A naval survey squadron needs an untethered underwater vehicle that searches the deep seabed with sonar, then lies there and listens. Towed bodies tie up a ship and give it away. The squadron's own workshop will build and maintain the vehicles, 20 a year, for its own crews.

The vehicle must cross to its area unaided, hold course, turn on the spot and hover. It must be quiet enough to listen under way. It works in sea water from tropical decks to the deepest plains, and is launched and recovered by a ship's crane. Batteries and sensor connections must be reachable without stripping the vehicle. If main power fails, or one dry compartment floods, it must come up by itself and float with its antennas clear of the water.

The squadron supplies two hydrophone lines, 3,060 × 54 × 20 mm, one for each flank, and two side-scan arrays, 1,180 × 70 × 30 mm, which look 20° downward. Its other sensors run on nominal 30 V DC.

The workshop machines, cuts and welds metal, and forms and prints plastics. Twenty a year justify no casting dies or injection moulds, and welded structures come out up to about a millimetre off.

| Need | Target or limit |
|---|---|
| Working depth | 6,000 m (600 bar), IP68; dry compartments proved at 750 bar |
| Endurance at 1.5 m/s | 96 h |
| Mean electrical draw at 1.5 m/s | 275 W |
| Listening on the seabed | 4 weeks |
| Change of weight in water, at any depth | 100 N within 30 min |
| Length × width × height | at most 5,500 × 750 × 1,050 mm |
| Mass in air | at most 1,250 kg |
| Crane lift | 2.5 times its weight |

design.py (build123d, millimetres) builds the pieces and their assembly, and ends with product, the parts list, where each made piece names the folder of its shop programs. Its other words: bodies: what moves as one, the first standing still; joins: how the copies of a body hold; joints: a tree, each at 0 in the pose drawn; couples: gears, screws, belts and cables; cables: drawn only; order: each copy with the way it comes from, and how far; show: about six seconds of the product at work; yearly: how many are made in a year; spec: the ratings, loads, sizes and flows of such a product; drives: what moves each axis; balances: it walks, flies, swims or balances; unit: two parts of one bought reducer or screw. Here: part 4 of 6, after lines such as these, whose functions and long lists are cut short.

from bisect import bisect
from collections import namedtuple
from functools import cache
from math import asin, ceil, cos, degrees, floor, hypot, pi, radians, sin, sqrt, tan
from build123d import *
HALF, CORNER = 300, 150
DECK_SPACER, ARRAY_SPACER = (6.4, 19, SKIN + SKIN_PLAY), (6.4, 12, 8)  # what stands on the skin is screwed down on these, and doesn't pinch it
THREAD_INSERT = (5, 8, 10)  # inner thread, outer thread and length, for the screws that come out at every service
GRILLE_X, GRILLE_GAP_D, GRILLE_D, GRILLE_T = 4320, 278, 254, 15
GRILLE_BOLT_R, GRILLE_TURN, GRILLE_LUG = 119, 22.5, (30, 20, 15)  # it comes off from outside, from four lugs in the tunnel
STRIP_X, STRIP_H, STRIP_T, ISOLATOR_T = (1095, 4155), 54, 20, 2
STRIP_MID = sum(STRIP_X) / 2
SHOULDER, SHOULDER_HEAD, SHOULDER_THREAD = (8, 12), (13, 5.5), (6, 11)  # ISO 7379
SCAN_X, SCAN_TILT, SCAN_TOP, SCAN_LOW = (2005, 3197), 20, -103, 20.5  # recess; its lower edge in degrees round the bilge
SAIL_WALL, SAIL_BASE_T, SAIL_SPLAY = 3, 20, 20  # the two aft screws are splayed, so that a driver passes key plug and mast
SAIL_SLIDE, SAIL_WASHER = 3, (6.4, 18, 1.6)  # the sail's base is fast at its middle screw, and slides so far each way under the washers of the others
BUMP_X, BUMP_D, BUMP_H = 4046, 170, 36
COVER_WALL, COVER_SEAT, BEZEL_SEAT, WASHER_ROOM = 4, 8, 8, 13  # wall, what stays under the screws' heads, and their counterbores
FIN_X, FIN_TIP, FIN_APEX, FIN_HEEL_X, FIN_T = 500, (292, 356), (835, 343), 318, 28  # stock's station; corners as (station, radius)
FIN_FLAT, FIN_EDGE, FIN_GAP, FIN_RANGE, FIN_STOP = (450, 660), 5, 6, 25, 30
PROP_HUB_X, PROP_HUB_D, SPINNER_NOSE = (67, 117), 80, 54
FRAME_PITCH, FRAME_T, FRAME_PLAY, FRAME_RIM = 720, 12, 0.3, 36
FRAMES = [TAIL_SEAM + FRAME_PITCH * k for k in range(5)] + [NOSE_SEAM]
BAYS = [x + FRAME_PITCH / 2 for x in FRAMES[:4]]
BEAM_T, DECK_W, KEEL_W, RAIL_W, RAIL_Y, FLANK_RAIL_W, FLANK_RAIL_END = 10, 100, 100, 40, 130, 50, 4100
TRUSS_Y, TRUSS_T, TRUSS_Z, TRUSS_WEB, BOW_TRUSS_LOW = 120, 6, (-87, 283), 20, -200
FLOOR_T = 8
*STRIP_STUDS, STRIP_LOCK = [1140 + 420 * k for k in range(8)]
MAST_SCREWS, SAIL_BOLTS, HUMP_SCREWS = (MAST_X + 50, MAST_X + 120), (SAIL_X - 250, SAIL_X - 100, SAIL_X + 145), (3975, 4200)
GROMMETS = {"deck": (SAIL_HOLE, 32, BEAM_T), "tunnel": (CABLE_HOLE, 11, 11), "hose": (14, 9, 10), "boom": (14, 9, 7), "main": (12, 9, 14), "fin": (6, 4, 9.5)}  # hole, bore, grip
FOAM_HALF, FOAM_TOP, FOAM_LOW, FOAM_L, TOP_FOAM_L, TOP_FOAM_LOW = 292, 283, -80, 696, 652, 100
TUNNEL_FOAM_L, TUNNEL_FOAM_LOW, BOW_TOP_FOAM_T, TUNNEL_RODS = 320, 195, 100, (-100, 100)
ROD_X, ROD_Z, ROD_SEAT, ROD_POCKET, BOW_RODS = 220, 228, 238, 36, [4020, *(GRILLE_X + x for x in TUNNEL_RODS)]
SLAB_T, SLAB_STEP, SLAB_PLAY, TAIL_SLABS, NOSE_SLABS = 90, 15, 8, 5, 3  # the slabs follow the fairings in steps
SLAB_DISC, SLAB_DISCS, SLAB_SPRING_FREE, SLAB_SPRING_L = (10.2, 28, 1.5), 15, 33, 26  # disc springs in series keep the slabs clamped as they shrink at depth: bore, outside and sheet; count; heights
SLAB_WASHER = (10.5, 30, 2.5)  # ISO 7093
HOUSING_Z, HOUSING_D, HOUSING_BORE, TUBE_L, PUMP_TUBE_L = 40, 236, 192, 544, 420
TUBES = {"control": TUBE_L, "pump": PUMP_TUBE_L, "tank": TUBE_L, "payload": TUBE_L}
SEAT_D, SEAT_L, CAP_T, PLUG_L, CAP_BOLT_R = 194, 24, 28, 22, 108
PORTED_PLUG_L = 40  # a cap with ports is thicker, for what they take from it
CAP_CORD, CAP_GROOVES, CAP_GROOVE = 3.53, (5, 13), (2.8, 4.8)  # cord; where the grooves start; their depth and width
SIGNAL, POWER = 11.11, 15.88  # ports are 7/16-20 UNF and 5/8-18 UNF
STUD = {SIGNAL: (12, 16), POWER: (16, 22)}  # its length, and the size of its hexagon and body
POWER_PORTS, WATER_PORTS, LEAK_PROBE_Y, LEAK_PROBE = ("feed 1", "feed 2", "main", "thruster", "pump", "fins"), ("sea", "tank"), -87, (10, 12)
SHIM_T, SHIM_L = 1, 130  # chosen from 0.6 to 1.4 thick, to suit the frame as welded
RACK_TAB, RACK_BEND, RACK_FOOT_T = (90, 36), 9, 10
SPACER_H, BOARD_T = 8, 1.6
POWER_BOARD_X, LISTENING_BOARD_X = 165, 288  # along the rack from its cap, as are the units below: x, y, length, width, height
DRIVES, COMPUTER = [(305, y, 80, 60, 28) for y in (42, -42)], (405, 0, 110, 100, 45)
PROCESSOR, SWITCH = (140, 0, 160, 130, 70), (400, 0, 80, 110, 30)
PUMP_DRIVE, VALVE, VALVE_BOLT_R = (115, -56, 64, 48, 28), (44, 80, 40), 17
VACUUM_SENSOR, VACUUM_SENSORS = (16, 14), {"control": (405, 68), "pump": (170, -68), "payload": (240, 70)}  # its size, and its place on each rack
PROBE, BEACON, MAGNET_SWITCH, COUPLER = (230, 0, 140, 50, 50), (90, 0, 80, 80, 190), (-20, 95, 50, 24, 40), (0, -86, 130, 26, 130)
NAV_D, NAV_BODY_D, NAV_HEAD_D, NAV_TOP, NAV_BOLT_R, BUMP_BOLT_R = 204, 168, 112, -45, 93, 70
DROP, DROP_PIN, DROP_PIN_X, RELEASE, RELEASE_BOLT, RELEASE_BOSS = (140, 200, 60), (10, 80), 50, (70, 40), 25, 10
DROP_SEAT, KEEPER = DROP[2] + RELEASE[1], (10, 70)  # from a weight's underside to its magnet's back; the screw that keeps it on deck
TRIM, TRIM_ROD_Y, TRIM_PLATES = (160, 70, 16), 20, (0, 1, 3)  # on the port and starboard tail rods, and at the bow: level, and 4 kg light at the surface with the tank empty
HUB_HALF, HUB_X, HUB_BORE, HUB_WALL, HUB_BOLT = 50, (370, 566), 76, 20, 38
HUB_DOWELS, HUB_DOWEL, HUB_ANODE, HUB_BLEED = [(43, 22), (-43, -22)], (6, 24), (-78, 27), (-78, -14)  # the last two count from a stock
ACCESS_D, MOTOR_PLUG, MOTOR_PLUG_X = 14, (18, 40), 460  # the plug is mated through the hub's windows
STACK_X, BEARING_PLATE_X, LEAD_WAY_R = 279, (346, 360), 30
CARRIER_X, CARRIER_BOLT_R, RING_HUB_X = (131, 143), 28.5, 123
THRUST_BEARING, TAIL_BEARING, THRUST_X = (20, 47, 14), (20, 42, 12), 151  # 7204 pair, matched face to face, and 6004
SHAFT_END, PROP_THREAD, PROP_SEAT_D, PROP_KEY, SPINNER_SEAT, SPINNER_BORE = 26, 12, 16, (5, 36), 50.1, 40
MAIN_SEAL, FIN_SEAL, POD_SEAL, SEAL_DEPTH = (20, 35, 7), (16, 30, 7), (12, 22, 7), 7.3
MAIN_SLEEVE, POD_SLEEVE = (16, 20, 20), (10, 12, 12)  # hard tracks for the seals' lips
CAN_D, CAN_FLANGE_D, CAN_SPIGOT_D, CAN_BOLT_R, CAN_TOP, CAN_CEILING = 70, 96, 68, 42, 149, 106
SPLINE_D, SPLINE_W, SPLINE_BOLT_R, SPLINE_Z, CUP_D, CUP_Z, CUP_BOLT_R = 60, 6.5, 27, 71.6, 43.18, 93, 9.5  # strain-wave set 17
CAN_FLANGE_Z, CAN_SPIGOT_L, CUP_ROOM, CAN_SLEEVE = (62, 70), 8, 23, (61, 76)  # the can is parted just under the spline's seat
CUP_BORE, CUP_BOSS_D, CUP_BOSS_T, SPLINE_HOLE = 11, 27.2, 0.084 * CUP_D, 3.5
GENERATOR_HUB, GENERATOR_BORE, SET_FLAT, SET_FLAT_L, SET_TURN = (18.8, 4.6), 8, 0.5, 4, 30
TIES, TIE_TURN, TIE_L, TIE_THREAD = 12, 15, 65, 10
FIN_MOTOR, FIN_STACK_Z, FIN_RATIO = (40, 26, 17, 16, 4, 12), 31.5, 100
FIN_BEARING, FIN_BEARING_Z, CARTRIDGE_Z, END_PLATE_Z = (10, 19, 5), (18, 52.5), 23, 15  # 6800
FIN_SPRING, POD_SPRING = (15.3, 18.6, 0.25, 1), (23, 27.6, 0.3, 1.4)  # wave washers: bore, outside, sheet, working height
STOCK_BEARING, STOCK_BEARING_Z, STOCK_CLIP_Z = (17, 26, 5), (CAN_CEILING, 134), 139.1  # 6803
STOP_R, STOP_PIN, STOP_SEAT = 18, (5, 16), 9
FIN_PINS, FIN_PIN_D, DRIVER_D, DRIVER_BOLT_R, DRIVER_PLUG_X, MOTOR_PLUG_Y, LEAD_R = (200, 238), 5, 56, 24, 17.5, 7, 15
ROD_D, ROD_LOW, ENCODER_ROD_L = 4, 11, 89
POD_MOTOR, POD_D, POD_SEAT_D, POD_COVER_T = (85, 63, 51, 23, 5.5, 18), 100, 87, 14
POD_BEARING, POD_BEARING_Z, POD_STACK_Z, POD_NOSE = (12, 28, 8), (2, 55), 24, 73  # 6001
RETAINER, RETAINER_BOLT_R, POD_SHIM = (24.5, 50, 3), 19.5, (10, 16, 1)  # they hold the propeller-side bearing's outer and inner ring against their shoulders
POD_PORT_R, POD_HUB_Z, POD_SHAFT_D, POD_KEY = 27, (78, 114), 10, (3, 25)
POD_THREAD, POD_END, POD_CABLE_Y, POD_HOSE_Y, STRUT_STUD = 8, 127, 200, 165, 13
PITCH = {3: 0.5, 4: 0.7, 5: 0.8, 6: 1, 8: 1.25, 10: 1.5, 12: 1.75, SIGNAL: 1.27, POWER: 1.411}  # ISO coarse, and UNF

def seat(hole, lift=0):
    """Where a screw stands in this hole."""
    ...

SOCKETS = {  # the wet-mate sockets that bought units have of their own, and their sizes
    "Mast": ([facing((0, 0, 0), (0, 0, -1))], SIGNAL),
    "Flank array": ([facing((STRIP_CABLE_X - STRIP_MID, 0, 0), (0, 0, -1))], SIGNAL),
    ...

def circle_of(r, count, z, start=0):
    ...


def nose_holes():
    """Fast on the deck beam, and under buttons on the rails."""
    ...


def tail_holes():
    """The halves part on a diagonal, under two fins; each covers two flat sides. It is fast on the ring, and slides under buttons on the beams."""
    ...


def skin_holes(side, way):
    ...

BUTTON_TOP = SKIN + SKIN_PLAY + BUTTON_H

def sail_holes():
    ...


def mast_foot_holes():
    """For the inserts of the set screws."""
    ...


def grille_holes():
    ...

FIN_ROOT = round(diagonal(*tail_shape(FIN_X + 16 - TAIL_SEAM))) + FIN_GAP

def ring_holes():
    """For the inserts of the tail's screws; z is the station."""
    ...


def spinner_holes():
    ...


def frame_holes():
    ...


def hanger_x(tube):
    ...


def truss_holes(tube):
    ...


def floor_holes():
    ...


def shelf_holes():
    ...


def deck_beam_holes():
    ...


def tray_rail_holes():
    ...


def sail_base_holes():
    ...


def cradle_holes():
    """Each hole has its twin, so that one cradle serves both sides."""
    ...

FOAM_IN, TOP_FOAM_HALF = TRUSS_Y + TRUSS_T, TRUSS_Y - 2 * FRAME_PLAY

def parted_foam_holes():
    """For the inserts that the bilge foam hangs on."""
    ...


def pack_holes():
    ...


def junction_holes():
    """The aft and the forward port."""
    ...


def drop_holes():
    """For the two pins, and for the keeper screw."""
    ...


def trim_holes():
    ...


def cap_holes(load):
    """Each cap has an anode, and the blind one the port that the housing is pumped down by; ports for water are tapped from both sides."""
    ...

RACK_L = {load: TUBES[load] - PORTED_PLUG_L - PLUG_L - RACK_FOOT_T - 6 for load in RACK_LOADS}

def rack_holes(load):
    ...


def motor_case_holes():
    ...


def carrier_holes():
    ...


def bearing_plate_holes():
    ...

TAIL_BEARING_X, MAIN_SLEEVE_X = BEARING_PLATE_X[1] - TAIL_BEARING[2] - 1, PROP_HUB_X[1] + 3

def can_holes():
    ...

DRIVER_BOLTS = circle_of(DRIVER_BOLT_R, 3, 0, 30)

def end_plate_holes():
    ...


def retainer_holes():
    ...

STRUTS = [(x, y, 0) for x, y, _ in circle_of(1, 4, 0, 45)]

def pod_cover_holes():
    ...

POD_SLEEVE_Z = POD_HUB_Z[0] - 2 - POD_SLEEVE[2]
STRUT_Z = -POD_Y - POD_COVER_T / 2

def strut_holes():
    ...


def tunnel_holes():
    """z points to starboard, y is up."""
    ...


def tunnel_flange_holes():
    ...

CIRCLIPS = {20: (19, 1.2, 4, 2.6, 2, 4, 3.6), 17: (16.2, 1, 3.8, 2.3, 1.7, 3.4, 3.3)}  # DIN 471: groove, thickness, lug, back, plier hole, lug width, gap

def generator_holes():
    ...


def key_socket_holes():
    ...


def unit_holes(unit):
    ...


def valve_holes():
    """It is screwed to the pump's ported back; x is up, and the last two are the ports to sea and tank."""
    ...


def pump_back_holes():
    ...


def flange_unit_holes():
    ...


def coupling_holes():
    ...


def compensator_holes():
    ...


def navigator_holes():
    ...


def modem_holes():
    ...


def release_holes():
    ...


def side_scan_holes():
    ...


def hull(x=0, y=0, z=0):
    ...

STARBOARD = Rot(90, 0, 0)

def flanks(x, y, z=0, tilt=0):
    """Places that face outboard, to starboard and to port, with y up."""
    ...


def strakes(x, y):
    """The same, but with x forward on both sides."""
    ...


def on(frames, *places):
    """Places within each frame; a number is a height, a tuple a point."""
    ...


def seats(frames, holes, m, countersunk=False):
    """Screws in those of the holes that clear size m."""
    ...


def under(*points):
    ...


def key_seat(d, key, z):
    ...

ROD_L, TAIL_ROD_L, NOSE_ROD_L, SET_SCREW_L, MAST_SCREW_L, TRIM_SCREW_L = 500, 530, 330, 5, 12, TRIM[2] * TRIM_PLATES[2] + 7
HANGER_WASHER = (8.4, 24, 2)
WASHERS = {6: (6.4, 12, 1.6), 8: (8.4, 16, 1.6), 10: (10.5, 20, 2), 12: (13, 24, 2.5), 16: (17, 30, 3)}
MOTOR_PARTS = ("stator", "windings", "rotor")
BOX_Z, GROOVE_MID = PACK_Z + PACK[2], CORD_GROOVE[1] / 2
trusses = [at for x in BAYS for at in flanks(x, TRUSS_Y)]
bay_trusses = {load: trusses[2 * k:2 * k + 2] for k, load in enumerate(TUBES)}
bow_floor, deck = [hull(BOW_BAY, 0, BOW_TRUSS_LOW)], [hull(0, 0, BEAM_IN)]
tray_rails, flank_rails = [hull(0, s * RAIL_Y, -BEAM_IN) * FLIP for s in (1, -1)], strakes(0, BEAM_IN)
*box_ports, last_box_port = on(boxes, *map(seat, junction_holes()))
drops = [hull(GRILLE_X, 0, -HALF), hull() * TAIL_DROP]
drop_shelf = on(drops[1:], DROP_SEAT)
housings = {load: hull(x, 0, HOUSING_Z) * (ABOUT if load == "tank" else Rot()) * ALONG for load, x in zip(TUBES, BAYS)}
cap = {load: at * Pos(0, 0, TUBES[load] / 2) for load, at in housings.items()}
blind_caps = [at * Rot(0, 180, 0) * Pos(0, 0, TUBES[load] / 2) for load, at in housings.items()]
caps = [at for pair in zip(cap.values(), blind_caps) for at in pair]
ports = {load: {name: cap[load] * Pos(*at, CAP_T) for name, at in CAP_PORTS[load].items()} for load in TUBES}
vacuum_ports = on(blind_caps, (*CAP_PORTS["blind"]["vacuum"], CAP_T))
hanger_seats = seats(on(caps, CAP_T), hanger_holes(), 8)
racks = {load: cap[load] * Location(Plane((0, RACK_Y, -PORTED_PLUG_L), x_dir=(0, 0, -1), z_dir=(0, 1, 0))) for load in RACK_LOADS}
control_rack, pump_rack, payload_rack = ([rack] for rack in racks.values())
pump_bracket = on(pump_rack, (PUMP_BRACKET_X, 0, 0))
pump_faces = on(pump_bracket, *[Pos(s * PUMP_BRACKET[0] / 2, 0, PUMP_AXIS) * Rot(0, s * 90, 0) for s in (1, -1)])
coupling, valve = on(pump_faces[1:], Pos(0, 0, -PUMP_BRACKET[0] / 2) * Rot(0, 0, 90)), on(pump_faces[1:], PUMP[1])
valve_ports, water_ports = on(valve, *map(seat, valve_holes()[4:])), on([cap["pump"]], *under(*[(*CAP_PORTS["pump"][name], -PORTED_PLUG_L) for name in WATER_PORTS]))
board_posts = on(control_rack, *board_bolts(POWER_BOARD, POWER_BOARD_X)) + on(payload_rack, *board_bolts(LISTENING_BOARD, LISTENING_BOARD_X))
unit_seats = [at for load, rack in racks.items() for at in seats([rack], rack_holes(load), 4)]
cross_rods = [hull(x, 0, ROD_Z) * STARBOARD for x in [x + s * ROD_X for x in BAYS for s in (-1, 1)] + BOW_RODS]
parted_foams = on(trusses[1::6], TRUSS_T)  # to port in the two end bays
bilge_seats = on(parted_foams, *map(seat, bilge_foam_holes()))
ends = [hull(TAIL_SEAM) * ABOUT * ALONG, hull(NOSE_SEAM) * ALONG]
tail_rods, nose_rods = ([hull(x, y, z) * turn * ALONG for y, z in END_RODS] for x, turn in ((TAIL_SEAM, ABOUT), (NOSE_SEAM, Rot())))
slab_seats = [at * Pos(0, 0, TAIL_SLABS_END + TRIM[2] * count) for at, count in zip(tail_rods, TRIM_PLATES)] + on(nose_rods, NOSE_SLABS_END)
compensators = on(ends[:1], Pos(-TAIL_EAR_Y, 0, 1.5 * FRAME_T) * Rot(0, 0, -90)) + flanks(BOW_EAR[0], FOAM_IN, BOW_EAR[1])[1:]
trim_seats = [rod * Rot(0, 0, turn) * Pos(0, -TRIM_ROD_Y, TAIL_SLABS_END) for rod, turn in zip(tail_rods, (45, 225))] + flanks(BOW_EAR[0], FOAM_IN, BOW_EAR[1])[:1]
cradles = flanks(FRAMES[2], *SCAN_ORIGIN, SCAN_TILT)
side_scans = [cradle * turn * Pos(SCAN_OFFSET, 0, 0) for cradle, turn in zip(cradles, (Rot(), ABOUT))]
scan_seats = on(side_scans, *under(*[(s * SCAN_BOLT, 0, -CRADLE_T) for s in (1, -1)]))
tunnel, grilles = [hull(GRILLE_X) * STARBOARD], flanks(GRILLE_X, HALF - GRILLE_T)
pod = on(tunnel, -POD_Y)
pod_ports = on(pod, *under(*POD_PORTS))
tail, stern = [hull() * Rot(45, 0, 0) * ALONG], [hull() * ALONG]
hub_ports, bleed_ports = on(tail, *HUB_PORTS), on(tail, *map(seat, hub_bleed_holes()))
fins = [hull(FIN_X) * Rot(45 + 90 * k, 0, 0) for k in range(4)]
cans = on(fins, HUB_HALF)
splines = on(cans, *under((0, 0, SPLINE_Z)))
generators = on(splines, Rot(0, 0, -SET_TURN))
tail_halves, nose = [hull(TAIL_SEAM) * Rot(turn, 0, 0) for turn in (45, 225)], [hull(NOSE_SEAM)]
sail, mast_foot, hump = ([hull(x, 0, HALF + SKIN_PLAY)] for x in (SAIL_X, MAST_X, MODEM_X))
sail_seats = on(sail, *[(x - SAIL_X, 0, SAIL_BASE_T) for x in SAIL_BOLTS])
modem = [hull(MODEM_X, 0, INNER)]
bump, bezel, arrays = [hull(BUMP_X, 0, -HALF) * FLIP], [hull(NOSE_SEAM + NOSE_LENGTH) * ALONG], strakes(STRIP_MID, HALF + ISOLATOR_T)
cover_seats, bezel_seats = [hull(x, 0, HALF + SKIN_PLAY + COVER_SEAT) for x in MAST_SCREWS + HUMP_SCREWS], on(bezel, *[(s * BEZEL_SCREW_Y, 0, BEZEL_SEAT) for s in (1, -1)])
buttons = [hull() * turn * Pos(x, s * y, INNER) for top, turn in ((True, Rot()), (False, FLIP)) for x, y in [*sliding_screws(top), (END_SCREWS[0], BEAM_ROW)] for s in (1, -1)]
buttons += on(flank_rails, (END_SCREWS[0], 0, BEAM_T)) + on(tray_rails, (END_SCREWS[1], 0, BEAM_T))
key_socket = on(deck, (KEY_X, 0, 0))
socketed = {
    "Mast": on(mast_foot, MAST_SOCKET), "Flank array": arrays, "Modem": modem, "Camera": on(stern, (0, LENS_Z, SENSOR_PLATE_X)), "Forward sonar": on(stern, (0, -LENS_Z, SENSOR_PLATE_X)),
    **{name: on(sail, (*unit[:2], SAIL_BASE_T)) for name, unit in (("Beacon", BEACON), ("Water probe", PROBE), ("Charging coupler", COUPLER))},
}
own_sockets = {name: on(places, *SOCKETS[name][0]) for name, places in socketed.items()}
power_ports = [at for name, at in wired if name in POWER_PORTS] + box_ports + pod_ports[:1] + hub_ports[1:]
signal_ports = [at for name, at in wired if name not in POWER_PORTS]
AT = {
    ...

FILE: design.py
    "Pack screw": seats(tray_rails, tray_rail_holes(), 6, True),
    # Housings
    "Housing tube": [at for load, at in housings.items() if load != "pump"], "Pump tube": [housings["pump"]], **{f"{load.title()} cap": [at] for load, at in cap.items()}, "Blind cap": blind_caps,
    "Cap O-ring": on(caps, *[-z - CAP_GROOVE[1] / 2 for z in CAP_GROOVES]), "Cap screw": seats(caps, cap_holes("blind"), 6),
    "Hanger": on(caps, CAP_T), "Hanger washer": hanger_seats, "Hanger bolt": on(hanger_seats, HANGER_WASHER[2]),
    "Hanger shim": [at for load, tube in TUBES.items() for at in on(bay_trusses[load], *[(s * hanger_x(tube), HOUSING_Z, -SHIM_T) for s in (1, -1)])],
    "Hanger screw": [at for load, tube in TUBES.items() for at in seats(bay_trusses[load], truss_holes(tube), 6, True)],
    "Control rack": control_rack, "Pump rack": pump_rack, "Payload rack": payload_rack, "Rack foot": [cap[load] * Pos(0, 0, -PORTED_PLUG_L - RACK_L[load] - RACK_FOOT_T) for load in racks],
    "Rack screw": [at for load, rack in racks.items() for at in seats([rack], rack_holes(load), 5)], "Unit screw": unit_seats[:8] + unit_seats[10:], "Bracket screw": unit_seats[8:10],
    "Leak probe": on([cap[load] for load in racks], *under((0, LEAK_PROBE_Y, -PORTED_PLUG_L))), "Vacuum sensor": [rack * Pos(VACUUM_SENSORS[load]) for load, rack in racks.items()],
    "Power board": on(control_rack, (POWER_BOARD_X, 0, SPACER_H)), "Listening board": on(payload_rack, (LISTENING_BOARD_X, 0, SPACER_H)),
    "Board spacer": board_posts, "Board screw": on(board_posts, SPACER_H + BOARD_T),
    "Servo drive": on(control_rack, *[unit[:2] for unit in DRIVES]), "Vehicle computer": on(control_rack, COMPUTER[:2]),
    "Sonar processor": on(payload_rack, PROCESSOR[:2]), "Ethernet switch": on(payload_rack, SWITCH[:2]),
    "Pump drive": on(pump_rack, PUMP_DRIVE[:2]), "Valve block": valve, "Valve screw": seats(valve, valve_holes(), 5),
    "Pump bracket": pump_bracket, "Pump motor": pump_faces[:1], "Pump motor shaft": pump_faces[:1], "Pump": pump_faces[1:], "Pump shaft": pump_faces[1:],
    "Pump coupling": coupling, "Coupling screw": on(coupling, *map(seat, coupling_holes())), "Pump screw": seats(pump_faces, flange_unit_holes(), 4),
    "Bladder": on([cap["tank"]], *under((0, 0, -PORTED_PLUG_L))), "Strainer": [ports["pump"]["sea"]],
    "Signal connector": signal_ports, "Signal plug": signal_ports + [at for name, places in own_sockets.items() if SOCKETS[name][1] == SIGNAL for at in places],
    "Key socket": key_socket, "Key screw": seats(deck, deck_beam_holes(), 5, True), "Key plug": on(key_socket, *SOCKETS["Key socket"][0]),
    "Power connector": power_ports, "Power plug": power_ports + own_sockets["Charging coupler"],
    "Hose fitting": [pod_ports[1], hub_ports[0]], "Tube fitting": valve_ports + water_ports + [ports["pump"]["tank"], ports["tank"]["tank"]],
    "Blanking plug": vacuum_ports + bleed_ports + pod_ports[2:], "Box plug": [last_box_port],
    # Foam and ballast
    "Parted foam": parted_foams, "Bilge foam": parted_foams, "Foam insert": on(parted_foams, *[seat(hole, -0.1) for hole in parted_foam_holes()]),
    "Foam washer": bilge_seats, "Foam screw": on(bilge_seats, SAIL_WASHER[2]),
    "Deep foam": on(trusses[::6], TRUSS_T), "Side foam": on(trusses[2:6], TRUSS_T), "Bow foam": flanks(BOW_RODS[0], FOAM_IN), "Top foam": [hull(x) for x in BAYS],
    "Tunnel foam": flanks(GRILLE_X, FOAM_IN), "Bow top foam": [hull(GRILLE_X, 0, FOAM_TOP - BOW_TOP_FOAM_T)],
    "Cross rod": on(cross_rods, ROD_L / 2), "Cross rod nut": on(cross_rods, ROD_SEAT, *under((0, 0, -ROD_SEAT))),
    **{f"Tail foam {k + 1}": on(ends[:1], 1.5 * FRAME_T + SLAB_T * k) for k in range(TAIL_SLABS)},
    **{f"Nose foam {k + 1}": on(ends[1:], 1.5 * FRAME_T + SLAB_T * k) for k in range(NOSE_SLABS)},
    "Tail rod": on(tail_rods, TAIL_ROD_L - FRAME_T / 2), "Nose rod": on(nose_rods, NOSE_ROD_L - FRAME_T / 2),
    "End rod washer": slab_seats, "Disc spring stack": on(slab_seats, SLAB_WASHER[2]), "End rod nut": on(slab_seats, SLAB_WASHER[2] + SLAB_SPRING_L),
    "Trim weight": [at * Pos(0, 0, TRIM[2] * k) for at, count in zip(trim_seats, TRIM_PLATES) for k in range(count)],
    "Trim screw": seats(on(trim_seats[2:], TRIM[2] * (TRIM_PLATES[2] - 1)), trim_holes(), 5),
    "Release magnet": on(drops, DROP_SEAT), "Drop weight": drops, "Keeper screw": seats(drops, drop_holes(), KEEPER[0], True),
    "Drop pin": on(drops, *[(s * DROP_PIN_X, 0, DROP_SEAT + FLOOR_T - DROP_PIN[1]) for s in (1, -1)]), "Drop shelf": drop_shelf, "Shelf screw": seats(drop_shelf, shelf_holes(), 8, True),
    "Floor screw": seats(bow_floor, floor_holes(), 6) + seats(drop_shelf, shelf_holes(), 6),
    "Compensator": compensators, "Compensator screw": seats(compensators, compensator_holes(), 5),
    # Sensors
    **socketed, "Navigator": [hull(BUMP_X)], "Modem screw": seats(modem, modem_holes(), 5),
    "Cradle": cradles, "Cradle screw": on(cradles, *[seat(hole) for hole in cradle_holes()[:4]]),
    "Cradle wall": [cradle * Location(Plane((s * (x - FRAMES[2]), 0, 0), x_dir=(0, 1, 0), z_dir=(1, 0, 0))) for cradle, s in zip(cradles, (1, -1)) for x in SCAN_X],
    "Side-scan array": side_scans, "Side-scan washer": scan_seats, "Side-scan screw": on(scan_seats, WASHERS[6][2]),
    "Isolator": strakes(STRIP_MID, HALF), "Array stud": on(flank_rails, *[(x, 0, BEAM_T) for x in STRIP_STUDS]), "Array screw": on(arrays, (STRIP_LOCK - STRIP_MID, 0, STRIP_T)),
    "Array spacer": on(flank_rails, (STRIP_LOCK, 0, BEAM_T)),
    "Stop switch": on(sail, (*MAGNET_SWITCH[:2], SAIL_BASE_T)), "Beacon screw": seats(sail, sail_base_holes(), 4, True),
    "Mast insert": on(mast_foot, *[seat(hole, -0.3) for hole in mast_foot_holes()]),
    "Mast screw": on(mast_foot, *[seat(hole, MAST_SCREW_L - hole.depth) for hole in mast_foot_holes()]),
    # Skin
    "Starboard skin": [hull()], "Port skin": [hull()], "Starboard bilge panel": [hull()], "Port bilge panel": [hull()], "Nose": nose, "Tail half": tail_halves[:1], "Lower tail half": tail_halves[1:],
    "Skin screw": [hull() * seat(*skin_holes(side, way)) for way in (1, -1) for side in (-1, 1)] + seats(nose, nose_holes(), 5, True) + seats(tail_halves, tail_holes(), 5, True),
    "Skin button": buttons, "Sliding screw": on(buttons, BUTTON_TOP), "Deck spacer": on(deck, *[(x, 0, BEAM_T) for x in MAST_SCREWS + SAIL_BOLTS + HUMP_SCREWS]),
    "Sail base": sail, "Sail base washer": sail_seats, "Sail base screw": on(sail_seats, SAIL_WASHER[2]), "Sail": sail, "Sail screw": seats(sail, sail_holes(), 4, True),
    "Mast foot": mast_foot, "Hump": hump, "Cover washer": cover_seats, "Cover screw": on(cover_seats, WASHERS[6][2]),
    "Bump": bump, "Bump screw": on(bump, *circle_of(BUMP_BOLT_R, 4, COVER_WALL, 45)),
    "Bezel": bezel, "Bezel washer": bezel_seats, "Bezel screw": on(bezel_seats, WASHERS[6][2]), "Grille": grilles, "Grille screw": seats(grilles, grille_holes(), 4, True),
    "Grille lug": on(grilles, *[Pos(0, 0, -GRILLE_LUG[2]) * Rot(0, 0, GRILLE_TURN + 90 * k) for k in range(4)]),
    # Main drive
    "Tail hub": tail, "Hub dowel": on(tail, *[(*at, HUB_X[1] - HUB_DOWEL[1] / 2) for at in HUB_DOWELS]), "Motor plug": on(tail, MOTOR_PLUG_X),
    "Motor case": tail, "Case screw": seats(tail, motor_case_holes(), 5), "Case O-ring": on(tail, BEARING_PLATE_X[1] + 3.5 + GROOVE_MID),
    **{f"Main {part}": on(tail, STACK_X) for part in MOTOR_PARTS}, "Rotor hub": tail, "Propeller shaft": stern, "Bearing plate": tail,
    "Motor grommet": on(tail, seat(bearing_plate_holes()[1])),
    **{f"Thrust bearing {ring}": on(tail, THRUST_X, THRUST_X + THRUST_BEARING[2]) for ring in ("inner", "outer")},
    **{f"Tail bearing {ring}": on(tail, TAIL_BEARING_X) for ring in ("inner", "outer")},
    "Shaft circlip": on(tail, THRUST_X - 1.2), "Seal carrier": tail, "Carrier O-ring": on(tail, CARRIER_X[1] + 2.5 + GROOVE_MID), "Main seal": on(tail, CARRIER_X[0] + 0.3), "Main sleeve": on(tail, MAIN_SLEEVE_X),
    "Carrier screw": seats(tail, carrier_holes(), 4, True), "Ring": stern, "Ring insert": on(stern, *[seat(hole, -0.1) for hole in ring_holes()]),
    "Ring screw": on(stern, *under(*circle_of(CARRIER_BOLT_R, 4, RING_HUB_X))),
    "Thrust washer": on(stern, PROP_HUB_X[1]), "Propeller key": on(stern, key_seat(PROP_SEAT_D, PROP_KEY, sum(PROP_HUB_X) / 2)), "Propeller": on(stern, sum(PROP_HUB_X) / 2),
    "Propeller washer": on(stern, *under((0, 0, PROP_HUB_X[0]))), "Propeller nut": on(stern, *under((0, 0, PROP_HUB_X[0] - WASHERS[12][2]))), "Spinner": stern,
    # Fins
    "Actuator can": cans, "Can sleeve": cans, "Can screw": seats(cans, can_holes(), 5), "Can O-ring": on(cans, CAN_FLANGE_Z[0] + GROOVE_MID - 5, GROOVE_MID - 5),
    **{f"Stock bearing {ring}": on(cans, *STOCK_BEARING_Z) for ring in ("inner", "outer")},
    "Stop pin": on(cans, *circle_of(STOP_R, 2, CAN_CEILING + STOP_SEAT - STOP_PIN[1])), "Stock": cans, "Stock circlip": on(cans, STOCK_CLIP_Z + 0.1), "Stock seal": on(cans, *under((0, 0, CAN_TOP - 0.3))),
    "Circular spline": on(splines, Rot(0, 0, TIE_TURN)), "Flexspline": on(splines, Rot(0, 0, 30)), "Wave generator": generators, "Cup screw": on(cans, *under(*circle_of(CUP_BOLT_R, 6, CUP_Z - CUP_BOSS_T, 30))),
    "Generator screw": on(generators, *[seat(hole, SET_SCREW_L - SET_FLAT - hole.depth) for hole in generator_holes()]),
    "Motor cartridge": cans, "End plate": cans, "Lead grommet": on(cans, seat(end_plate_holes()[-1])), "Tie screw": seats(cans, end_plate_holes(), 3), "Fin rotor shaft": on(cans, Rot(0, 0, SET_TURN)),
    **{f"Fin {part}": on(cans, FIN_STACK_Z) for part in MOTOR_PARTS},
    **{f"Fin motor bearing {ring}": on(cans, *FIN_BEARING_Z) for ring in ("inner", "outer")}, "Fin wave washer": on(cans, FIN_BEARING_Z[0] - FIN_SPRING[3]),
    "Encoder rod": on(cans, ROD_LOW), "Encoder magnet": on(cans, *under((0, 0, ROD_LOW))), "Driver board": on(cans, *under((0, 0, END_PLATE_Z - SPACER_H))),
    "Driver spacer": on(cans, *under(*[(x, y, END_PLATE_Z) for x, y, _ in DRIVER_BOLTS])),
    "Driver screw": on(cans, *under(*[(x, y, END_PLATE_Z - SPACER_H - BOARD_T) for x, y, _ in DRIVER_BOLTS])),
    "Fin": fins, "Fin pin": on(cans, *[Pos(0, FIN_T / 2, z) * STARBOARD for z in FIN_PINS]),
    # Bow thruster
    "Tunnel": tunnel, "Throat": tunnel, "Tunnel grommet": on(tunnel, seat(tunnel_holes()[4])), "Hose grommet": on(tunnel, seat(tunnel_holes()[5])),
    "Tunnel flange": on(tunnel, FOAM_IN), "Tunnel screw": seats(on(tunnel, FOAM_IN), tunnel_flange_holes(), 5),
    "Strut": on(tunnel, *[Location(Plane((x * POD_D / 2, y * POD_D / 2, STRUT_Z), z_dir=(x, y, 0))) for x, y, _ in STRUTS]), "Strut screw": seats(tunnel, tunnel_holes(), 6, True),
    "Pod case": pod, "Pod cover": pod, "Pod screw": seats(pod, pod_cover_holes(), 3), "Pod O-ring": on(pod, 3 + GROOVE_MID), "Pod seal": on(pod, *under((0, 0, POD_NOSE - 0.3))),
    **{f"Pod {part}": on(pod, POD_STACK_Z) for part in MOTOR_PARTS}, "Pod shaft": pod, **{f"Pod bearing {ring}": on(pod, *POD_BEARING_Z) for ring in ("inner", "outer")},
    "Bearing retainer": on(pod, POD_BEARING_Z[1] - RETAINER[2]), "Retainer screw": seats(on(pod, POD_BEARING_Z[1] - RETAINER[2]), retainer_holes(), 3, True),
    "Pod shim": on(pod, POD_SLEEVE_Z - POD_SHIM[2]), "Pod wave washer": on(pod, POD_BEARING_Z[0] - POD_SPRING[3]), "Pod sleeve": on(pod, POD_SLEEVE_Z),
    "Thruster collar": on(pod, POD_HUB_Z[0] - WASHERS[10][2]), "Thruster key": on(pod, key_seat(POD_SHAFT_D, POD_KEY, sum(POD_HUB_Z) / 2)),
    "Thruster propeller": on(pod, sum(POD_HUB_Z) / 2), "Thruster washer": on(pod, POD_HUB_Z[1]), "Thruster nut": on(pod, POD_HUB_Z[1] + WASHERS[8][2]),
}


# What each piece is

SHEET, BAR, HARD_BAR = "aluminium 5052-H32", "aluminium 6061-T6", "aluminium 7075-T6"
TITANIUM, STAINLESS, ACETAL = "titanium grade 2", "stainless steel 316", "acetal (POM)"
PAINT, EPOXY, GREY, BLACK, ANODISED, HARD_COAT = "#4a4e54 paint", "black paint", "#4a4e54 plastic", "black plastic", "black anodised aluminium", "dark grey anodised aluminium"
MAIN_MOTOR_NAME = "frameless brushless motor 115 x 50, wound for 30 V and potted for oil, 8.2 N m at 30 A, with Hall sensors"
POD_MOTOR_NAME = "frameless brushless motor 85 x 23, wound for 30 V and potted for oil, 2.4 N m at 16 A, with Hall sensors"
FIN_MOTOR_NAME = "frameless brushless motor 40 x 16, wound for 30 V and potted for oil, 0.19 N m at 1.5 A, with Hall sensors"
PUMP_MOTOR_NAME = "brushless motor 30 V 700 W 3000 rpm, 2.2 N m, Hall sensors"
PUMP_NAME = "sea-water piston pump 0.16 cm3 a turn, 700 bar, with ceramic plungers and a ported back"
REDUCER_NAME = "strain wave reducer, cup component set 17, 100 to 1, 24 N m"
THRUST_BEARING_NAME = "angular-contact ball bearing 7204, 20 x 47 x 14"


def thread(male, d, start, end, pitch=None):
    return {"male": male, "d": d, "pitch": pitch or PITCH[d], "from": list(start), "to": list(end)}


def threads(holes):
    return [thread(False, h.d, h.at, Vector(h.at) + Vector(h.along) * h.depth) for h in holes if h.kind == "tapped"]


def made(folder, material, finish, **more):
    return {"folder": folder, "material": material, "finish": finish, **more}


def foam(folder):
    return made(folder, "foam", "yellow")


def screw(size, finish="stainless steel"):
    return {"bought": size, "material": STAINLESS, "finish": finish}  # A4-80, set in threadlocker, or in insulating paste where the sea wets aluminium


def reducer_screw(size):
    return {"bought": size, "material": "alloy steel, class 12.9", "finish": "blackened steel"}


def unit(name, material, finish, grams, holes=()):
    return {"bought": name, "material": material, "finish": finish, "grams": grams, **({"threads": threads(holes)} if holes else {})}


def sleeve_thread(male, m):
    return thread(male, STUD[m][1], (0, 0, 12), (0, 0, 28), 2)


def stud(name, m, grams, *more):
    return {**unit(name, TITANIUM, "titanium", grams), "threads": [thread(True, m, (0, 0, 0), (0, 0, -STUD[m][0])), *more]}


def with_socket(piece, name, material, finish, grams, holes=()):
    places, m = SOCKETS[piece]
    sleeves = [thread(True, STUD[m][1], (at * Pos(0, 0, 12)).position, (at * Pos(0, 0, 28)).position, 2) for at in places]
    return {**unit(name, material, finish, grams), "threads": threads(holes) + sleeves}


def cable_plug(name, m, grams):
    return {**unit(name, "PA6", BLACK, grams), "threads": [sleeve_thread(False, m)]}


def grommet(way, grams):
    return {**unit("split rubber grommet for a {0} mm hole, {0} x {1}, {2} mm panel".format(*GROMMETS[way]), "rubber NBR", "black rubber", grams), "flexible": True}


def circlip(d, grams):
    groove, thick = CIRCLIPS[d][:2]
    return {**unit(f"shaft circlip DIN 471 {d} x {thick}, groove {groove} x {thick + 0.1:.1f}", "spring steel", "blackened spring steel", grams), "flexible": True}


def lip_seal(size, grams):
    return unit("rotary shaft seal {} x {} x {}, type AS, nbr".format(*size), "rubber NBR", "black rubber", grams)


def seal_sleeve(size, grams):
    return unit("shaft sleeve {} x {} x {}, ceramic-coated and plunge-ground".format(*size), STAINLESS, "dark grey", grams)


def wave_washer(bearing, size, newtons, grams):
    return {**unit(f"wave spring washer for bearing {bearing}, {size[1]} x {size[0]} x {size[2]}, {newtons} N", "spring steel", "blackened spring steel", grams), "flexible": True}


def key(size, grams):
    return unit("parallel key DIN6885 A {0} x {0} x {1}".format(*size), STAINLESS, "stainless steel", grams)


SPACER = unit("aluminium round spacer M3 x 8, plain, outside 6", BAR, "aluminium", 0.4)
FLANGE_NUT = {**unit("flange nut M10, A4, DIN 6923", STAINLESS, "stainless steel", 13), "threads": [thread(False, 10, (0, 0, 0), (0, 0, 10))]}

PIECES = {
    "Cross frame": made("cross_frame", SHEET, EPOXY, threads=threads(frame_holes())),
    "Truss": made("truss", SHEET, EPOXY),
    "Pump truss": made("pump_truss", SHEET, EPOXY),
    "Truss rib": made("truss_rib", SHEET, EPOXY),
    "Bow truss": made("bow_truss", SHEET, EPOXY),
    "Bow floor": made("bow_floor", SHEET, EPOXY),
    "Keel": made("keel", BAR, EPOXY),
    "Tray rail": made("tray_rail", BAR, EPOXY),
    "Thread insert": {**unit("key-locking thread insert M{} x M{} x {}, A4".format(*THREAD_INSERT), STAINLESS, "stainless steel", 2),
                      "threads": [thread(male, d, (0, 0, THREAD_INSERT[2]), (0, 0, 0)) for male, d in zip((False, True), THREAD_INSERT)]},
    "Deck beam": made("deck_beam", BAR, EPOXY),
    "Flank rail": made("flank_rail", BAR, EPOXY),
    "Beam screw": screw("ISO10642 M6x20"),
    "Lifting lug": made("lifting_lug", STAINLESS, "stainless steel"),
    "Lug screw": screw("ISO4762 M10x25"),
    "Deck grommet": grommet("deck", 10),
    "Boom grommet": grommet("boom", 1.5),
    "Anode": unit("zinc disc anode 50 x 12", "zinc", "zinc", 150),  # it bears on a spot that is masked from the paint
    "Anode screw": screw("ISO10642 M10x25"),

    "Small anode": unit("zinc disc anode 40 x 12", "zinc", "zinc", 92),  # its screw bonds it through a bare thread; it gives 60 Ah, and a ported cap draws 4 mA, so it is changed with the O-rings
    "Small anode screw": screw("ISO10642 M6x20"),
    "Boom plate": made("boom_plate", SHEET, ANODISED),
    "Plate screw": screw("ISO10642 M10x25"),
    "Boom": made("boom", BAR, ANODISED),
    "Boom flange": made("boom_flange", SHEET, ANODISED),
    "Boom screw": screw("ISO4762 M8x25"),
    "Sensor tube": made("sensor_tube", BAR, ANODISED),
    "Sensor plate": made("sensor_plate", SHEET, ANODISED),
    "Battery tray": made("tray", "HDPE", "white plastic"),
    "Battery pack": unit("pressure-tolerant lithium-polymer pack 30 V 1.5 kWh 30 A, with 35 A fuse, protection, thermistor and compensator", "PP", "#2c5c9c plastic", 13840, pack_holes()),
    "Junction box": unit("oil-filled battery junction box 30 V for five packs, with 20 A fuse, contactor, current sensor, RS485 and a through bus for 40 A", "PVC", BLACK, 850, junction_holes()),
    "Junction screw": screw("ISO10642 M6x45"),
    "Terminal cap": unit("moulded pack terminal cap 30 V 40 A and RS485, with O-ring and flexible leads", "PVC", BLACK, 65),
    "Terminal screw": screw("ISO10642 M6x35"),
    "Pack screw": screw("ISO10642 M6x35"),
    "Housing tube": made("housing_tube", HARD_BAR, HARD_COAT),
    "Pump tube": made("pump_tube", HARD_BAR, HARD_COAT),
    "Control cap": made("control_cap", HARD_BAR, HARD_COAT),
    "Pump cap": made("pump_cap", HARD_BAR, HARD_COAT),
    "Tank cap": made("tank_cap", HARD_BAR, HARD_COAT),
    "Payload cap": made("payload_cap", HARD_BAR, HARD_COAT),
    "Blind cap": made("blind_cap", HARD_BAR, HARD_COAT),
    "Cap O-ring": {"bought": "ORING 188x3.53", "material": "rubber NBR"},
    "Cap screw": screw("ISO4762 M6x40"),  # one of each cap goes in without paste, on a masked seat, and bonds the tube to that cap's anode
    "Hanger": made("hanger", ACETAL, "white plastic"),
    "Hanger washer": unit("large washer M8, 24 across, A4", STAINLESS, "stainless steel", 6),
    "Hanger bolt": screw("ISO4762 M8x35"),
    "Hanger shim": made("shim", SHEET, "aluminium"),
    "Hanger screw": screw("ISO10642 M6x20"),
    "Control rack": made("control_rack", SHEET, "aluminium"),
    "Pump rack": made("pump_rack", SHEET, "aluminium"),
    "Payload rack": made("payload_rack", SHEET, "aluminium"),
    "Rack foot": made("rack_foot", ACETAL, "white plastic"),
    "Rack screw": screw("ISO4762 M5x16"),
    "Unit screw": screw("ISO4762 M4x12"),
    "Bracket screw": screw("ISO4762 M4x10"),
    "Leak probe": {**unit("two-pin leak probe with M4 stud, 5 V", "PA6", BLACK, 3), "threads": [thread(True, 4, (0, 0, 0), (0, 0, -8))]},
    "Vacuum sensor": {**unit("absolute pressure sensor 0-1.5 bar with M4 stud, 5 V, analogue output", "PA6", BLACK, 6), "threads": [thread(True, 4, (0, 0, 0), (0, 0, -8))]},
    "Power board": made("power_board", "FR4", "green"),
    "Listening board": made("listening_board", "FR4", "green"),
    "Board spacer": SPACER,
    "Board screw": screw("ISO4762 M3x14"),
    "Servo drive": unit("brushless servo drive 12-60 V, 30 A rated, 40 A peak, with Hall inputs, RS485 and safe torque off", BAR, BLACK, 190, unit_holes(DRIVES[0])),
    "Vehicle computer": unit("embedded computer 9-36 V 15 W, with Ethernet and serial ports that feed their devices, analogue inputs, and standby with wake on LAN", BAR, "aluminium", 600, unit_holes(COMPUTER)),
    "Sonar processor": unit("embedded sonar processor 9-36 V 40 W, with standby and a wake input", BAR, "aluminium", 1500, unit_holes(PROCESSOR)),
    "Ethernet switch": unit("Ethernet switch 8 ports with power over Ethernet and time server, 9-36 V 4 W", BAR, BLACK, 260, unit_holes(SWITCH)),
    "Pump drive": unit("brushless servo drive 12-60 V, 25 A rated, 30 A peak, with RS485, safe torque off, four 24 V valve outputs and two sensor inputs", BAR, BLACK, 170, unit_holes(PUMP_DRIVE)),
    "Valve block": unit("reversing sea-water valve block 700 bar: four normally closed seat valves in a bridge round the pump, 24 V 10 W each, flow regulator 0.5 l/min, check and relief valves, "
                        "tank pressure sensor", STAINLESS, "stainless steel", 1100, valve_holes()),
    "Valve screw": screw("ISO4762 M5x50"),
    "Pump bracket": made("pump_bracket", BAR, "aluminium"),
    "Pump motor": unit(PUMP_MOTOR_NAME, BAR, BLACK, 2200),
    "Pump motor shaft": unit(PUMP_MOTOR_NAME, "steel", "steel", 28),
    "Pump": unit(PUMP_NAME, STAINLESS, "stainless steel", 1100, pump_back_holes()),
    "Pump shaft": unit(PUMP_NAME, STAINLESS, "stainless steel", 28),
    "Pump coupling": unit("jaw coupling 30 x 28 for set screws, bores 10, 7.5 N m", BAR, "aluminium", 42, coupling_holes()),  # two hubs and a spider
    "Coupling screw": screw("ISO4026 M4x10"),
    "Pump screw": screw("ISO4762 M4x12"),
    "Bladder": {**stud("accumulator bladder 12 l for sea water, with 7/16-20 UNF stem", SIGNAL, 930), "material": "rubber NBR", "finish": "black rubber"},
    "Strainer": stud("sintered intake strainer 7/16-20 UNF, 25 micron", SIGNAL, 45),
    "Water probe": with_socket("Water probe", "pumped conductivity, temperature and depth probe 6000 m, 9-36 V 0.5 W", TITANIUM, "titanium", 700, unit_holes(PROBE)),
    "Signal connector": stud("wet-mate bulkhead connector 7/16-20 UNF 1380 bar, 5 A, keyed, with O-ring and leads", SIGNAL, 45, sleeve_thread(True, SIGNAL)),
    "Signal plug": cable_plug("wet-mate cable plug 1380 bar, 5 A, keyed, with locking sleeve", SIGNAL, 25),
    "Key socket": with_socket("Key socket", "wet-mate flange socket 1380 bar, 5 A, keyed, pressure-moulded on its cable, for use with both sides in the sea", "PVC", BLACK, 70, key_socket_holes()),
    "Key screw": screw("ISO10642 M5x20"),
    "Key plug": cable_plug("wet-mate shorting plug 1380 bar, 5 A, keyed, with fluted locking sleeve and lanyard eye", SIGNAL, 30) | {"finish": PAINT},
    "Power connector": stud("wet-mate bulkhead connector 5/8-18 UNF 1380 bar, 50 A and signals, keyed, with O-ring and leads", POWER, 85, sleeve_thread(True, POWER)),
    "Power plug": cable_plug("wet-mate cable plug 1380 bar, 50 A and signals, keyed, with locking sleeve", POWER, 45),
    "Hose fitting": stud("hose fitting 7/16-20 UNF with O-ring and clip, for 6 mm hose", SIGNAL, 20),
    "Tube fitting": stud("compression fitting 7/16-20 UNF with O-ring, for 6 mm tube, 700 bar", SIGNAL, 22),
    "Blanking plug": stud("blanking and vacuum test plug 7/16-20 UNF with O-ring", SIGNAL, 12),
    "Box plug": stud("blanking plug 5/8-18 UNF with O-ring", POWER, 26),
    "Deep foam": foam("deep_foam"),  # rigid syntactic foam of 0.54 g/cm3
    "Parted foam": foam("parted_foam"),  # rigid syntactic foam of 0.54 g/cm3
    "Bilge foam": foam("bilge_foam"),  # rigid syntactic foam of 0.54 g/cm3
    "Foam insert": {"bought": "INSERT M6x12"},  # stainless, not brass
    "Foam washer": unit("large washer M6, 18 across, A4", STAINLESS, "stainless steel", 2.8),
    "Foam screw": screw("ISO4762 M6x40"),
    "Side foam": foam("side_foam"),  # rigid syntactic foam of 0.54 g/cm3
    "Bow foam": foam("bow_foam"),  # rigid syntactic foam of 0.54 g/cm3
    "Top foam": foam("top_foam"),  # rigid syntactic foam of 0.54 g/cm3
    "Tunnel foam": foam("tunnel_foam"),  # rigid syntactic foam of 0.54 g/cm3
    "Bow top foam": foam("bow_top_foam"),  # rigid syntactic foam of 0.54 g/cm3
    "Cross rod": screw(f"ROD M10x{ROD_L}"),
    "Cross rod nut": FLANGE_NUT,
    "Tail foam 1": foam("tail_foam_1"),  # rigid syntactic foam of 0.54 g/cm3
    "Tail foam 2": foam("tail_foam_2"),  # rigid syntactic foam of 0.54 g/cm3
    "Tail foam 3": foam("tail_foam_3"),  # rigid syntactic foam of 0.54 g/cm3
    "Tail foam 4": foam("tail_foam_4"),  # rigid syntactic foam of 0.54 g/cm3
    "Tail foam 5": foam("tail_foam_5"),  # rigid syntactic foam of 0.54 g/cm3
    "Nose foam 1": foam("nose_foam_1"),  # rigid syntactic foam of 0.54 g/cm3
    "Nose foam 2": foam("nose_foam_2"),  # rigid syntactic foam of 0.54 g/cm3
    "Nose foam 3": foam("nose_foam_3"),  # rigid syntactic foam of 0.54 g/cm3
    "Tail rod": screw(f"ROD M10x{TAIL_ROD_L}"),
    "Nose rod": screw(f"ROD M10x{NOSE_ROD_L}"),
    "End rod washer": unit("large washer M10, 30 across, A4", STAINLESS, "stainless steel", 12),
    "Disc spring stack": unit("stack of {3} disc springs {1} x {0} x {2} in series, for sea water, {4} mm free, 2380 N at {5} mm".format(*SLAB_DISC, SLAB_DISCS, SLAB_SPRING_FREE, SLAB_SPRING_L),
                              "nickel alloy 718", "nickel", 98),
    "End rod nut": FLANGE_NUT,  # run down until its springs stand at their working height, and set in threadlocker
    "Trim weight": made("trim_weight", STAINLESS, "stainless steel"),
    "Trim screw": screw(f"ISO4762 M5x{TRIM_SCREW_L}"),
    "Release magnet": unit("potted permanent holding magnet 70 x 40, 900 N, released by a 24 V 10 W coil, with a tapped centre hole", "steel", "nickel", 1050, release_holes()),
    "Drop weight": made("drop_weight", "mild steel S235", PAINT),
    "Keeper screw": screw("ISO10642 M{}x{}".format(*KEEPER), "red paint"),
    "Drop shelf": made("drop_shelf", SHEET, EPOXY),
    "Shelf screw": screw("ISO10642 M8x20"),
    "Drop pin": unit("grooved pin ISO 8741 10 x 80, grooved over half its length", STAINLESS, "stainless steel", 50),
    "Floor screw": screw("ISO4762 M6x20"),
    "Compensator": unit("pressure compensator 0.4 l, 0.21-0.34 bar, spring and rolling diaphragm, with level sensor, filled", ACETAL, BLACK, 1400),
    "Compensator screw": screw("ISO4762 M5x12"),
    "Navigator": unit("inertial unit with 300 kHz Doppler log, 6000 m, 18-36 V 20 W", TITANIUM, "titanium", 12000, navigator_holes()),
    "Modem": with_socket("Modem", "acoustic modem and transponder 6000 m, 18-36 V 40 W", TITANIUM, BLACK, 1400),
    "Modem screw": screw("ISO4762 M5x14"),
    "Camera": with_socket("Camera", "low-light camera 6000 m with dome port, 12-36 V 5 W", TITANIUM, "glossy black", 1100),
    "Forward sonar": with_socket("Forward sonar", "forward-looking sonar 6000 m, 18-36 V 15 W", TITANIUM, BLACK, 1200),
    "Cradle": made("cradle", SHEET, PAINT),
    "Cradle screw": screw("ISO4762 M6x16"),
    "Cradle wall": made("cradle_wall", SHEET, PAINT),
    "Side-scan array": unit("potted side-scan sonar array 1180 x 70 x 30, 6000 m", "PVC", PAINT, 4500, side_scan_holes()),
    "Side-scan washer": screw("ISO7089 M6"),
    "Side-scan screw": screw("ISO4762 M6x16"),  # the forward one is only snug
    "Isolator": made("isolator", "rubber CR", "black rubber"),
    "Flank array": with_socket("Flank array", "potted hydrophone line array 3060 x 54 x 20, 6000 m, 24 channels on Ethernet, and their analogue sum at 5 V 0.25 W", "PVC", PAINT, 4400),
    "Array stud": {**unit("shoulder screw ISO 7379 8 x 12, M6, A4", STAINLESS, "stainless steel", 11.9), "threads": [thread(True, SHOULDER_THREAD[0], (0, 0, 0), (0, 0, -SHOULDER_THREAD[1]))]},
    "Array spacer": unit("round spacer {1} x {0} x {2}, A4".format(*ARRAY_SPACER), STAINLESS, "stainless steel", 5),
    "Array screw": screw("ISO10642 M6x35", PAINT),
    "Beacon": with_socket("Beacon", "satellite locator beacon 6000 m with its own battery, release timer, leak input, and a pressure switch that arms its release output below 2 m", TITANIUM, "orange plastic", 1700, unit_holes(BEACON)),
    "Stop switch": unit("potted bistable magnetic stop switch, 60 V 0.5 A", "PVC", "red plastic", 70, unit_holes(MAGNET_SWITCH)),  # one pole of a magnet opens it, and only the other closes it
    "Charging coupler": with_socket("Charging coupler", "potted inductive charging coupler with charger and 40 A fuse, 34 V 1 kW", "PVC", BLACK, 1100, unit_holes(COUPLER)),
    "Beacon screw": screw("ISO10642 M4x30"),
    "Mast": with_socket("Mast", "potted mast 6000 m with GNSS receiver, satellite modem, Wi-Fi, their antennas and a strobe, on Ethernet, 9-36 V 8 W", "PVC", PAINT, 600),
    "Mast insert": {"bought": "INSERT M6x12"},  # stainless, not brass
    "Mast screw": screw(f"ISO4026 M6x{MAST_SCREW_L}", PAINT),
    "Starboard skin": made("starboard_skin", "ASA", PAINT),
    "Port skin": made("port_skin", "ASA", PAINT),
    "Starboard bilge panel": made("starboard_bilge_panel", "ASA", PAINT),
    "Port bilge panel": made("port_bilge_panel", "ASA", PAINT),
    "Nose": made("nose", "ASA", PAINT),
    "Tail half": made("tail_half", "ASA", PAINT),
    "Lower tail half": made("lower_tail_half", "ASA", PAINT),
    "Skin screw": screw("ISO10642 M5x14", PAINT),
    "Skin button": made("skin_button", BAR, HARD_COAT),
    "Sliding screw": screw("ISO10642 M5x18", PAINT),
    "Deck spacer": unit("round spacer {1} x {0} x {2}, A4".format(*DECK_SPACER), STAINLESS, "stainless steel", 13),
    "Sail base": made("sail_base", "HDPE", BLACK),
    "Sail base washer": unit("large washer M6, 18 across, A4", STAINLESS, "stainless steel", 2.8),
    "Sail base screw": screw("ISO4762 M6x40"),  # the two in the slots are only snug
    "Sail": made("sail", "ASA", PAINT),
    "Sail screw": screw("ISO10642 M4x16", PAINT),
    "Mast foot": made("mast_foot", "PA12", PAINT),
    "Hump": made("hump", "PA12", PAINT),
    "Cover washer": screw("ISO7089 M6"),
    "Cover screw": screw("ISO4762 M6x25", PAINT),
    "Bump": made("bump", "PA12", PAINT),
    "Bump screw": screw("ISO4762 M5x20", PAINT),
    "Bezel": made("bezel", "PA12", "#202226 paint"),
    "Bezel washer": screw("ISO7089 M6"),
    "Bezel screw": screw("ISO4762 M6x55", PAINT),
    "Grille": made("grille", ACETAL, GREY),
    "Grille screw": screw("ISO10642 M4x25", PAINT),
    "Grille lug": made("grille_lug", "PVC", BLACK),
    "Tail hub": made("tail_hub", BAR, HARD_COAT),
    "Hub dowel": screw("ISO2338 {}x{}".format(*HUB_DOWEL)),
    "Motor plug": unit("keyed in-line motor plug, 3 x 40 A and 6 signals, both halves", "PA6", BLACK, 22),
    "Motor case": made("motor_case", BAR, HARD_COAT),
    "Case screw": screw("ISO4762 M5x20"),
    "Case O-ring": {"bought": "ORING 114x2", "material": "rubber NBR"},
    "Main stator": unit(MAIN_MOTOR_NAME, "laminated silicon steel", "steel", 1097),
    "Main windings": unit(MAIN_MOTOR_NAME, "copper, potted", "copper", 370),
    "Main rotor": unit(MAIN_MOTOR_NAME, "steel", "nickel", 683),
    "Motor grommet": grommet("main", 1.2),
    "Rotor hub": made("rotor_hub", HARD_BAR, "aluminium"),
    "Propeller shaft": made("propeller_shaft", STAINLESS, "stainless steel", threads=[thread(True, PROP_THREAD, (0, 0, SHAFT_END), (0, 0, PROP_HUB_X[0]))]),
    "Bearing plate": made("bearing_plate", BAR, "aluminium"),
    "Thrust bearing inner": unit(THRUST_BEARING_NAME, "steel", "steel", 35),
    "Thrust bearing outer": unit(THRUST_BEARING_NAME, "steel", "steel", 75),
    "Tail bearing inner": {"bought": "BEARING 6004"},
    "Tail bearing outer": {"bought": "BEARING 6004"},
    "Shaft circlip": circlip(20, 1.3),
    "Seal carrier": made("seal_carrier", BAR, HARD_COAT),
    "Carrier O-ring": {"bought": "ORING 44x2", "material": "rubber NBR"},
    "Main seal": lip_seal(MAIN_SEAL, 7),
    "Main sleeve": seal_sleeve(MAIN_SLEEVE, 18),
    "Carrier screw": screw("ISO10642 M4x20"),
    "Ring": made("ring", "PA12", PAINT),
    "Ring insert": {"bought": "INSERT M5x10"},  # stainless, not brass
    "Ring screw": screw("ISO10642 M4x30"),
    "Thrust washer": screw("ISO7089 M16"),
    "Propeller key": key(PROP_KEY, 7),
    "Propeller": made("propeller", "PA12", "#202226 paint"),
    "Propeller washer": screw("ISO7089 M12"),
    "Propeller nut": screw("ISO7040 M12"),
    "Spinner": made("spinner", ACETAL, GREY, threads=threads(spinner_holes())),
    "Actuator can": made("can", BAR, HARD_COAT),
    "Can sleeve": made("can_sleeve", BAR, HARD_COAT),
    "Can screw": screw("ISO4762 M5x80"),
    "Can O-ring": {"bought": "ORING 65x2", "material": "rubber NBR"},
    "Stock bearing inner": {"bought": "BEARING 6803"},
    "Stock bearing outer": {"bought": "BEARING 6803"},
    "Stop pin": unit("hardened dowel pin {} m6 x {}, steel, ISO 8734".format(*STOP_PIN), "hardened steel, 60 HRC", "ground steel", 2.47),
    "Stock": made("stock", TITANIUM, "titanium"),
    "Stock circlip": circlip(17, 0.83),
    "Stock seal": lip_seal(FIN_SEAL, 6),
    "Circular spline": unit(REDUCER_NAME, "steel", "steel", 75),
    "Flexspline": unit(REDUCER_NAME, "steel", "steel", 30),
    "Wave generator": unit(REDUCER_NAME, "steel", "steel", 45, generator_holes()),
    "Cup screw": reducer_screw("ISO4762 M3x10"),
    "Generator screw": screw(f"ISO4026 M3x{SET_SCREW_L}"),
    "Motor cartridge": made("cartridge", BAR, "aluminium"),
    "End plate": made("end_plate", BAR, "aluminium"),
    "Lead grommet": grommet("fin", 0.3),
    "Tie screw": reducer_screw(f"ISO4762 M3x{TIE_L}"),
    "Fin stator": unit(FIN_MOTOR_NAME, "laminated silicon steel", "steel", 61),
    "Fin windings": unit(FIN_MOTOR_NAME, "copper, potted", "copper", 24),
    "Fin rotor": unit(FIN_MOTOR_NAME, "steel", "nickel", 38),
    "Fin rotor shaft": made("fin_rotor_shaft", STAINLESS, "stainless steel"),
    "Fin motor bearing inner": {"bought": "BEARING 6800"},
    "Fin motor bearing outer": {"bought": "BEARING 6800"},
    "Fin wave washer": wave_washer(626, FIN_SPRING, 25, 0.172),
    "Encoder rod": made("encoder_rod", STAINLESS, "stainless steel"),
    "Encoder magnet": {"bought": "MAGNET 4x2"},  # magnetised across its diameter
    "Driver board": made("driver_board", "FR4", "green"),
    "Driver spacer": SPACER,
    "Driver screw": screw("ISO4762 M3x16"),
    "Fin": made("fin", ACETAL, GREY),
    "Fin pin": unit("slotted spring pin ISO 8752 5 x 28, heavy duty", STAINLESS, PAINT, 2.7),  # stainless, with about half the shear strength of the standard's steel
    "Tunnel": made("tunnel", "PVC", BLACK),
    "Throat": made("throat", "PVC", BLACK),
    "Tunnel grommet": grommet("tunnel", 12),
    "Hose grommet": grommet("hose", 1.8),
    "Tunnel flange": made("tunnel_flange", "PVC", BLACK),
    "Tunnel screw": screw("ISO4762 M5x16"),
    "Strut": made("strut", STAINLESS, "stainless steel", threads=[thread(True, 6, (0, 0, -2), (0, 0, -STRUT_STUD)), *threads(strut_holes())]),
    "Strut screw": screw("ISO10642 M6x25"),
    "Pod case": made("pod_case", TITANIUM, "titanium"),
    "Pod cover": made("pod_cover", TITANIUM, "titanium", threads=threads(pod_cover_holes())),
    "Pod screw": screw("ISO4762 M3x20"),
    "Pod O-ring": {"bought": "ORING 84x2", "material": "rubber NBR"},
    "Pod seal": lip_seal(POD_SEAL, 3),
    "Pod stator": unit(POD_MOTOR_NAME, "laminated silicon steel", "steel", 291),
    "Pod windings": unit(POD_MOTOR_NAME, "copper, potted", "copper", 170),
    "Pod rotor": unit(POD_MOTOR_NAME, "steel", "nickel", 191),
    "Pod shaft": made("pod_shaft", STAINLESS, "stainless steel"),
    "Pod bearing inner": {"bought": "BEARING 6001"},
    "Pod bearing outer": {"bought": "BEARING 6001"},
    "Bearing retainer": made("bearing_retainer", STAINLESS, "stainless steel"),
    "Retainer screw": screw("ISO10642 M3x10"),
    "Pod shim": unit("shim ring DIN 988 {} x {} x {}".format(*POD_SHIM), "steel", "steel", 1),
    "Pod wave washer": wave_washer(6001, POD_SPRING, 40, 0.431),
    "Pod sleeve": seal_sleeve(POD_SLEEVE, 3.3),
    "Thruster collar": screw("ISO7089 M10"),
    "Thruster key": key(POD_KEY, 1.8),
    "Thruster propeller": made("thruster_propeller", "PA12", BLACK),
    "Thruster washer": screw("ISO7089 M8"),
    "Thruster nut": screw("ISO7040 M8"),
}


# What moves, and what holds it together


def copies(name, share=0, of=1):
    """Names of all copies of a piece, or of one of several equal shares of them."""
    count = len(AT[name]) // of
    return [f"{name}-{k + 1}" for k in range(share * count, (share + 1) * count)]


def body(names, share=0, of=1):
    return [copy for name in names for copy in copies(name, share, of)]


def pairs(first, second, how):
    """Joins each copy of the first piece to the copy of the second whose share it belongs to."""
    of = len(AT[second])
    return [[copy, f"{second}-{k + 1}", how] for k in range(of) for copy in copies(first, k, of)]


def way_of(place, local=(0, 0, 1)):
    return [round(v, 6) + 0.0 for v in (place * Pos(local)).position - place.position]


def hinge(name, place, **more):
    return {"name": name, "type": "hinge", "on": "hull", "moves": name, "at": list(place.position), "axis": way_of(place), **more}


FINS = ["upper starboard fin", "lower starboard fin", "lower port fin", "upper port fin"]
BODIES = {
    "hull": ["Keel-1"],
    "propeller": body(["Propeller", "Propeller shaft", "Rotor hub", "Main rotor", "Thrust bearing inner", "Tail bearing inner", "Shaft circlip", "Main sleeve", "Thrust washer", "Propeller key",
                       "Propeller washer", "Propeller nut", "Spinner"]),
    "bow thruster": body(["Thruster propeller", "Pod shaft", "Pod rotor", "Pod bearing inner", "Pod shim", "Pod sleeve", "Thruster collar", "Thruster key", "Thruster washer", "Thruster nut"]),
    "pump": body(["Pump motor shaft", "Pump coupling", "Coupling screw", "Pump shaft"]),
    **{fin: body(["Fin", "Stock", "Stock bearing inner", "Fin pin", "Stock circlip", "Flexspline", "Cup screw", "Encoder rod", "Encoder magnet"], k, 4) for k, fin in enumerate(FINS)},
    **{f"{fin} motor": body(["Fin rotor shaft", "Fin rotor", "Fin motor bearing inner", "Wave generator", "Generator screw"], k, 4) for k, fin in enumerate(FINS)},
}
WELDS = [
    *[[f"Cross frame-{k + 1}", bar] for k in range(6) for bar in copies("Tray rail") + ["Keel-1"] * (k < 5)],
    *[[truss, f"Cross frame-{k + end}"] for k, bay in enumerate((copies("Truss", 0, 3), copies("Pump truss"), copies("Truss", 1, 3), copies("Truss", 2, 3))) for truss in bay + copies("Truss rib", k, 4) for end in (1, 2)],
    *[list(pair) for pair in zip(copies("Truss rib"), copies("Truss", 0, 3) + copies("Pump truss") + copies("Truss", 1, 3) + copies("Truss", 2, 3))],
    *[[truss, other] for truss in copies("Bow truss") for other in ("Cross frame-5", "Cross frame-6", "Bow floor-1")],
    ["Boom-1", "Boom plate-1"], ["Boom-1", "Boom flange-1"], ["Sensor tube-1", "Boom plate-2"], ["Sensor tube-1", "Sensor plate-1"],
]
JOINS = [
    *[[*pair, "weld"] for pair in WELDS], *pairs("Cradle wall", "Cradle", "weld"), *pairs("Tunnel flange", "Tunnel", "glue"), *pairs("Throat", "Tunnel", "glue"), *pairs("Grille lug", "Tunnel", "glue"),
    *pairs("Drop weight", "Release magnet", "magnet"),  # with its keeper out, it slides off its pins and falls away when the coil is fed
    *[join for pair in (("Main stator", "Motor case"), ("Main rotor", "Rotor hub"), ("Pod stator", "Pod case"), ("Pod rotor", "Pod shaft"), ("Fin stator", "Motor cartridge"),
                        ("Fin rotor", "Fin rotor shaft"), ("Encoder rod", "Stock"), ("Encoder magnet", "Encoder rod"), ("Main sleeve", "Propeller shaft"), ("Pod sleeve", "Pod shaft")) for join in pairs(*pair, "glue")],
    *[join for pair in (("Thrust bearing inner", "Propeller shaft"), ("Tail bearing inner", "Propeller shaft"), ("Main seal", "Seal carrier"),
                        ("Pod bearing inner", "Pod shaft"), ("Pod seal", "Pod case"), ("Fin motor bearing inner", "Fin rotor shaft"), ("Stock bearing inner", "Stock"), ("Hub dowel", "Tail hub"),
                        ("Stock seal", "Actuator can"), ("Stop pin", "Actuator can"), ("Fin pin", "Stock")) for join in pairs(*pair, "press")],
    *[[pin, plate, "press"] for k, plate in enumerate(("Bow floor-1", "Drop shelf-1")) for pin in copies("Drop pin", k, 2)],
    *pairs("Rotor hub", "Propeller shaft", "press"),  # shrunk on at 120 degrees over the shaft chilled in liquid nitrogen, before the magnets are bonded
    *pairs("Mast insert", "Mast foot", "press"), *pairs("Ring insert", "Ring", "press"),  # knurled, and melted in
    *pairs("Foam insert", "Parted foam", "glue"),
    *[[f"Fin motor bearing outer-{2 * k + 2}", f"Motor cartridge-{k + 1}", "glue"] for k in range(4)],  # the other floats on its wave washer
]
JOINTS = [
    hinge("propeller", AT["Propeller"][0]), hinge("bow thruster", AT["Thruster propeller"][0]), hinge("pump", AT["Pump coupling"][0]),
    *[hinge(fin, at * Pos(0, 0, FIN_ROOT), range=[-FIN_RANGE, FIN_RANGE]) for fin, at in zip(FINS, fins)],  # the controller's range; the pins stop a fin at FIN_STOP
    *[hinge(f"{fin} motor", at) for fin, at in zip(FINS, AT["Fin rotor"])],
]
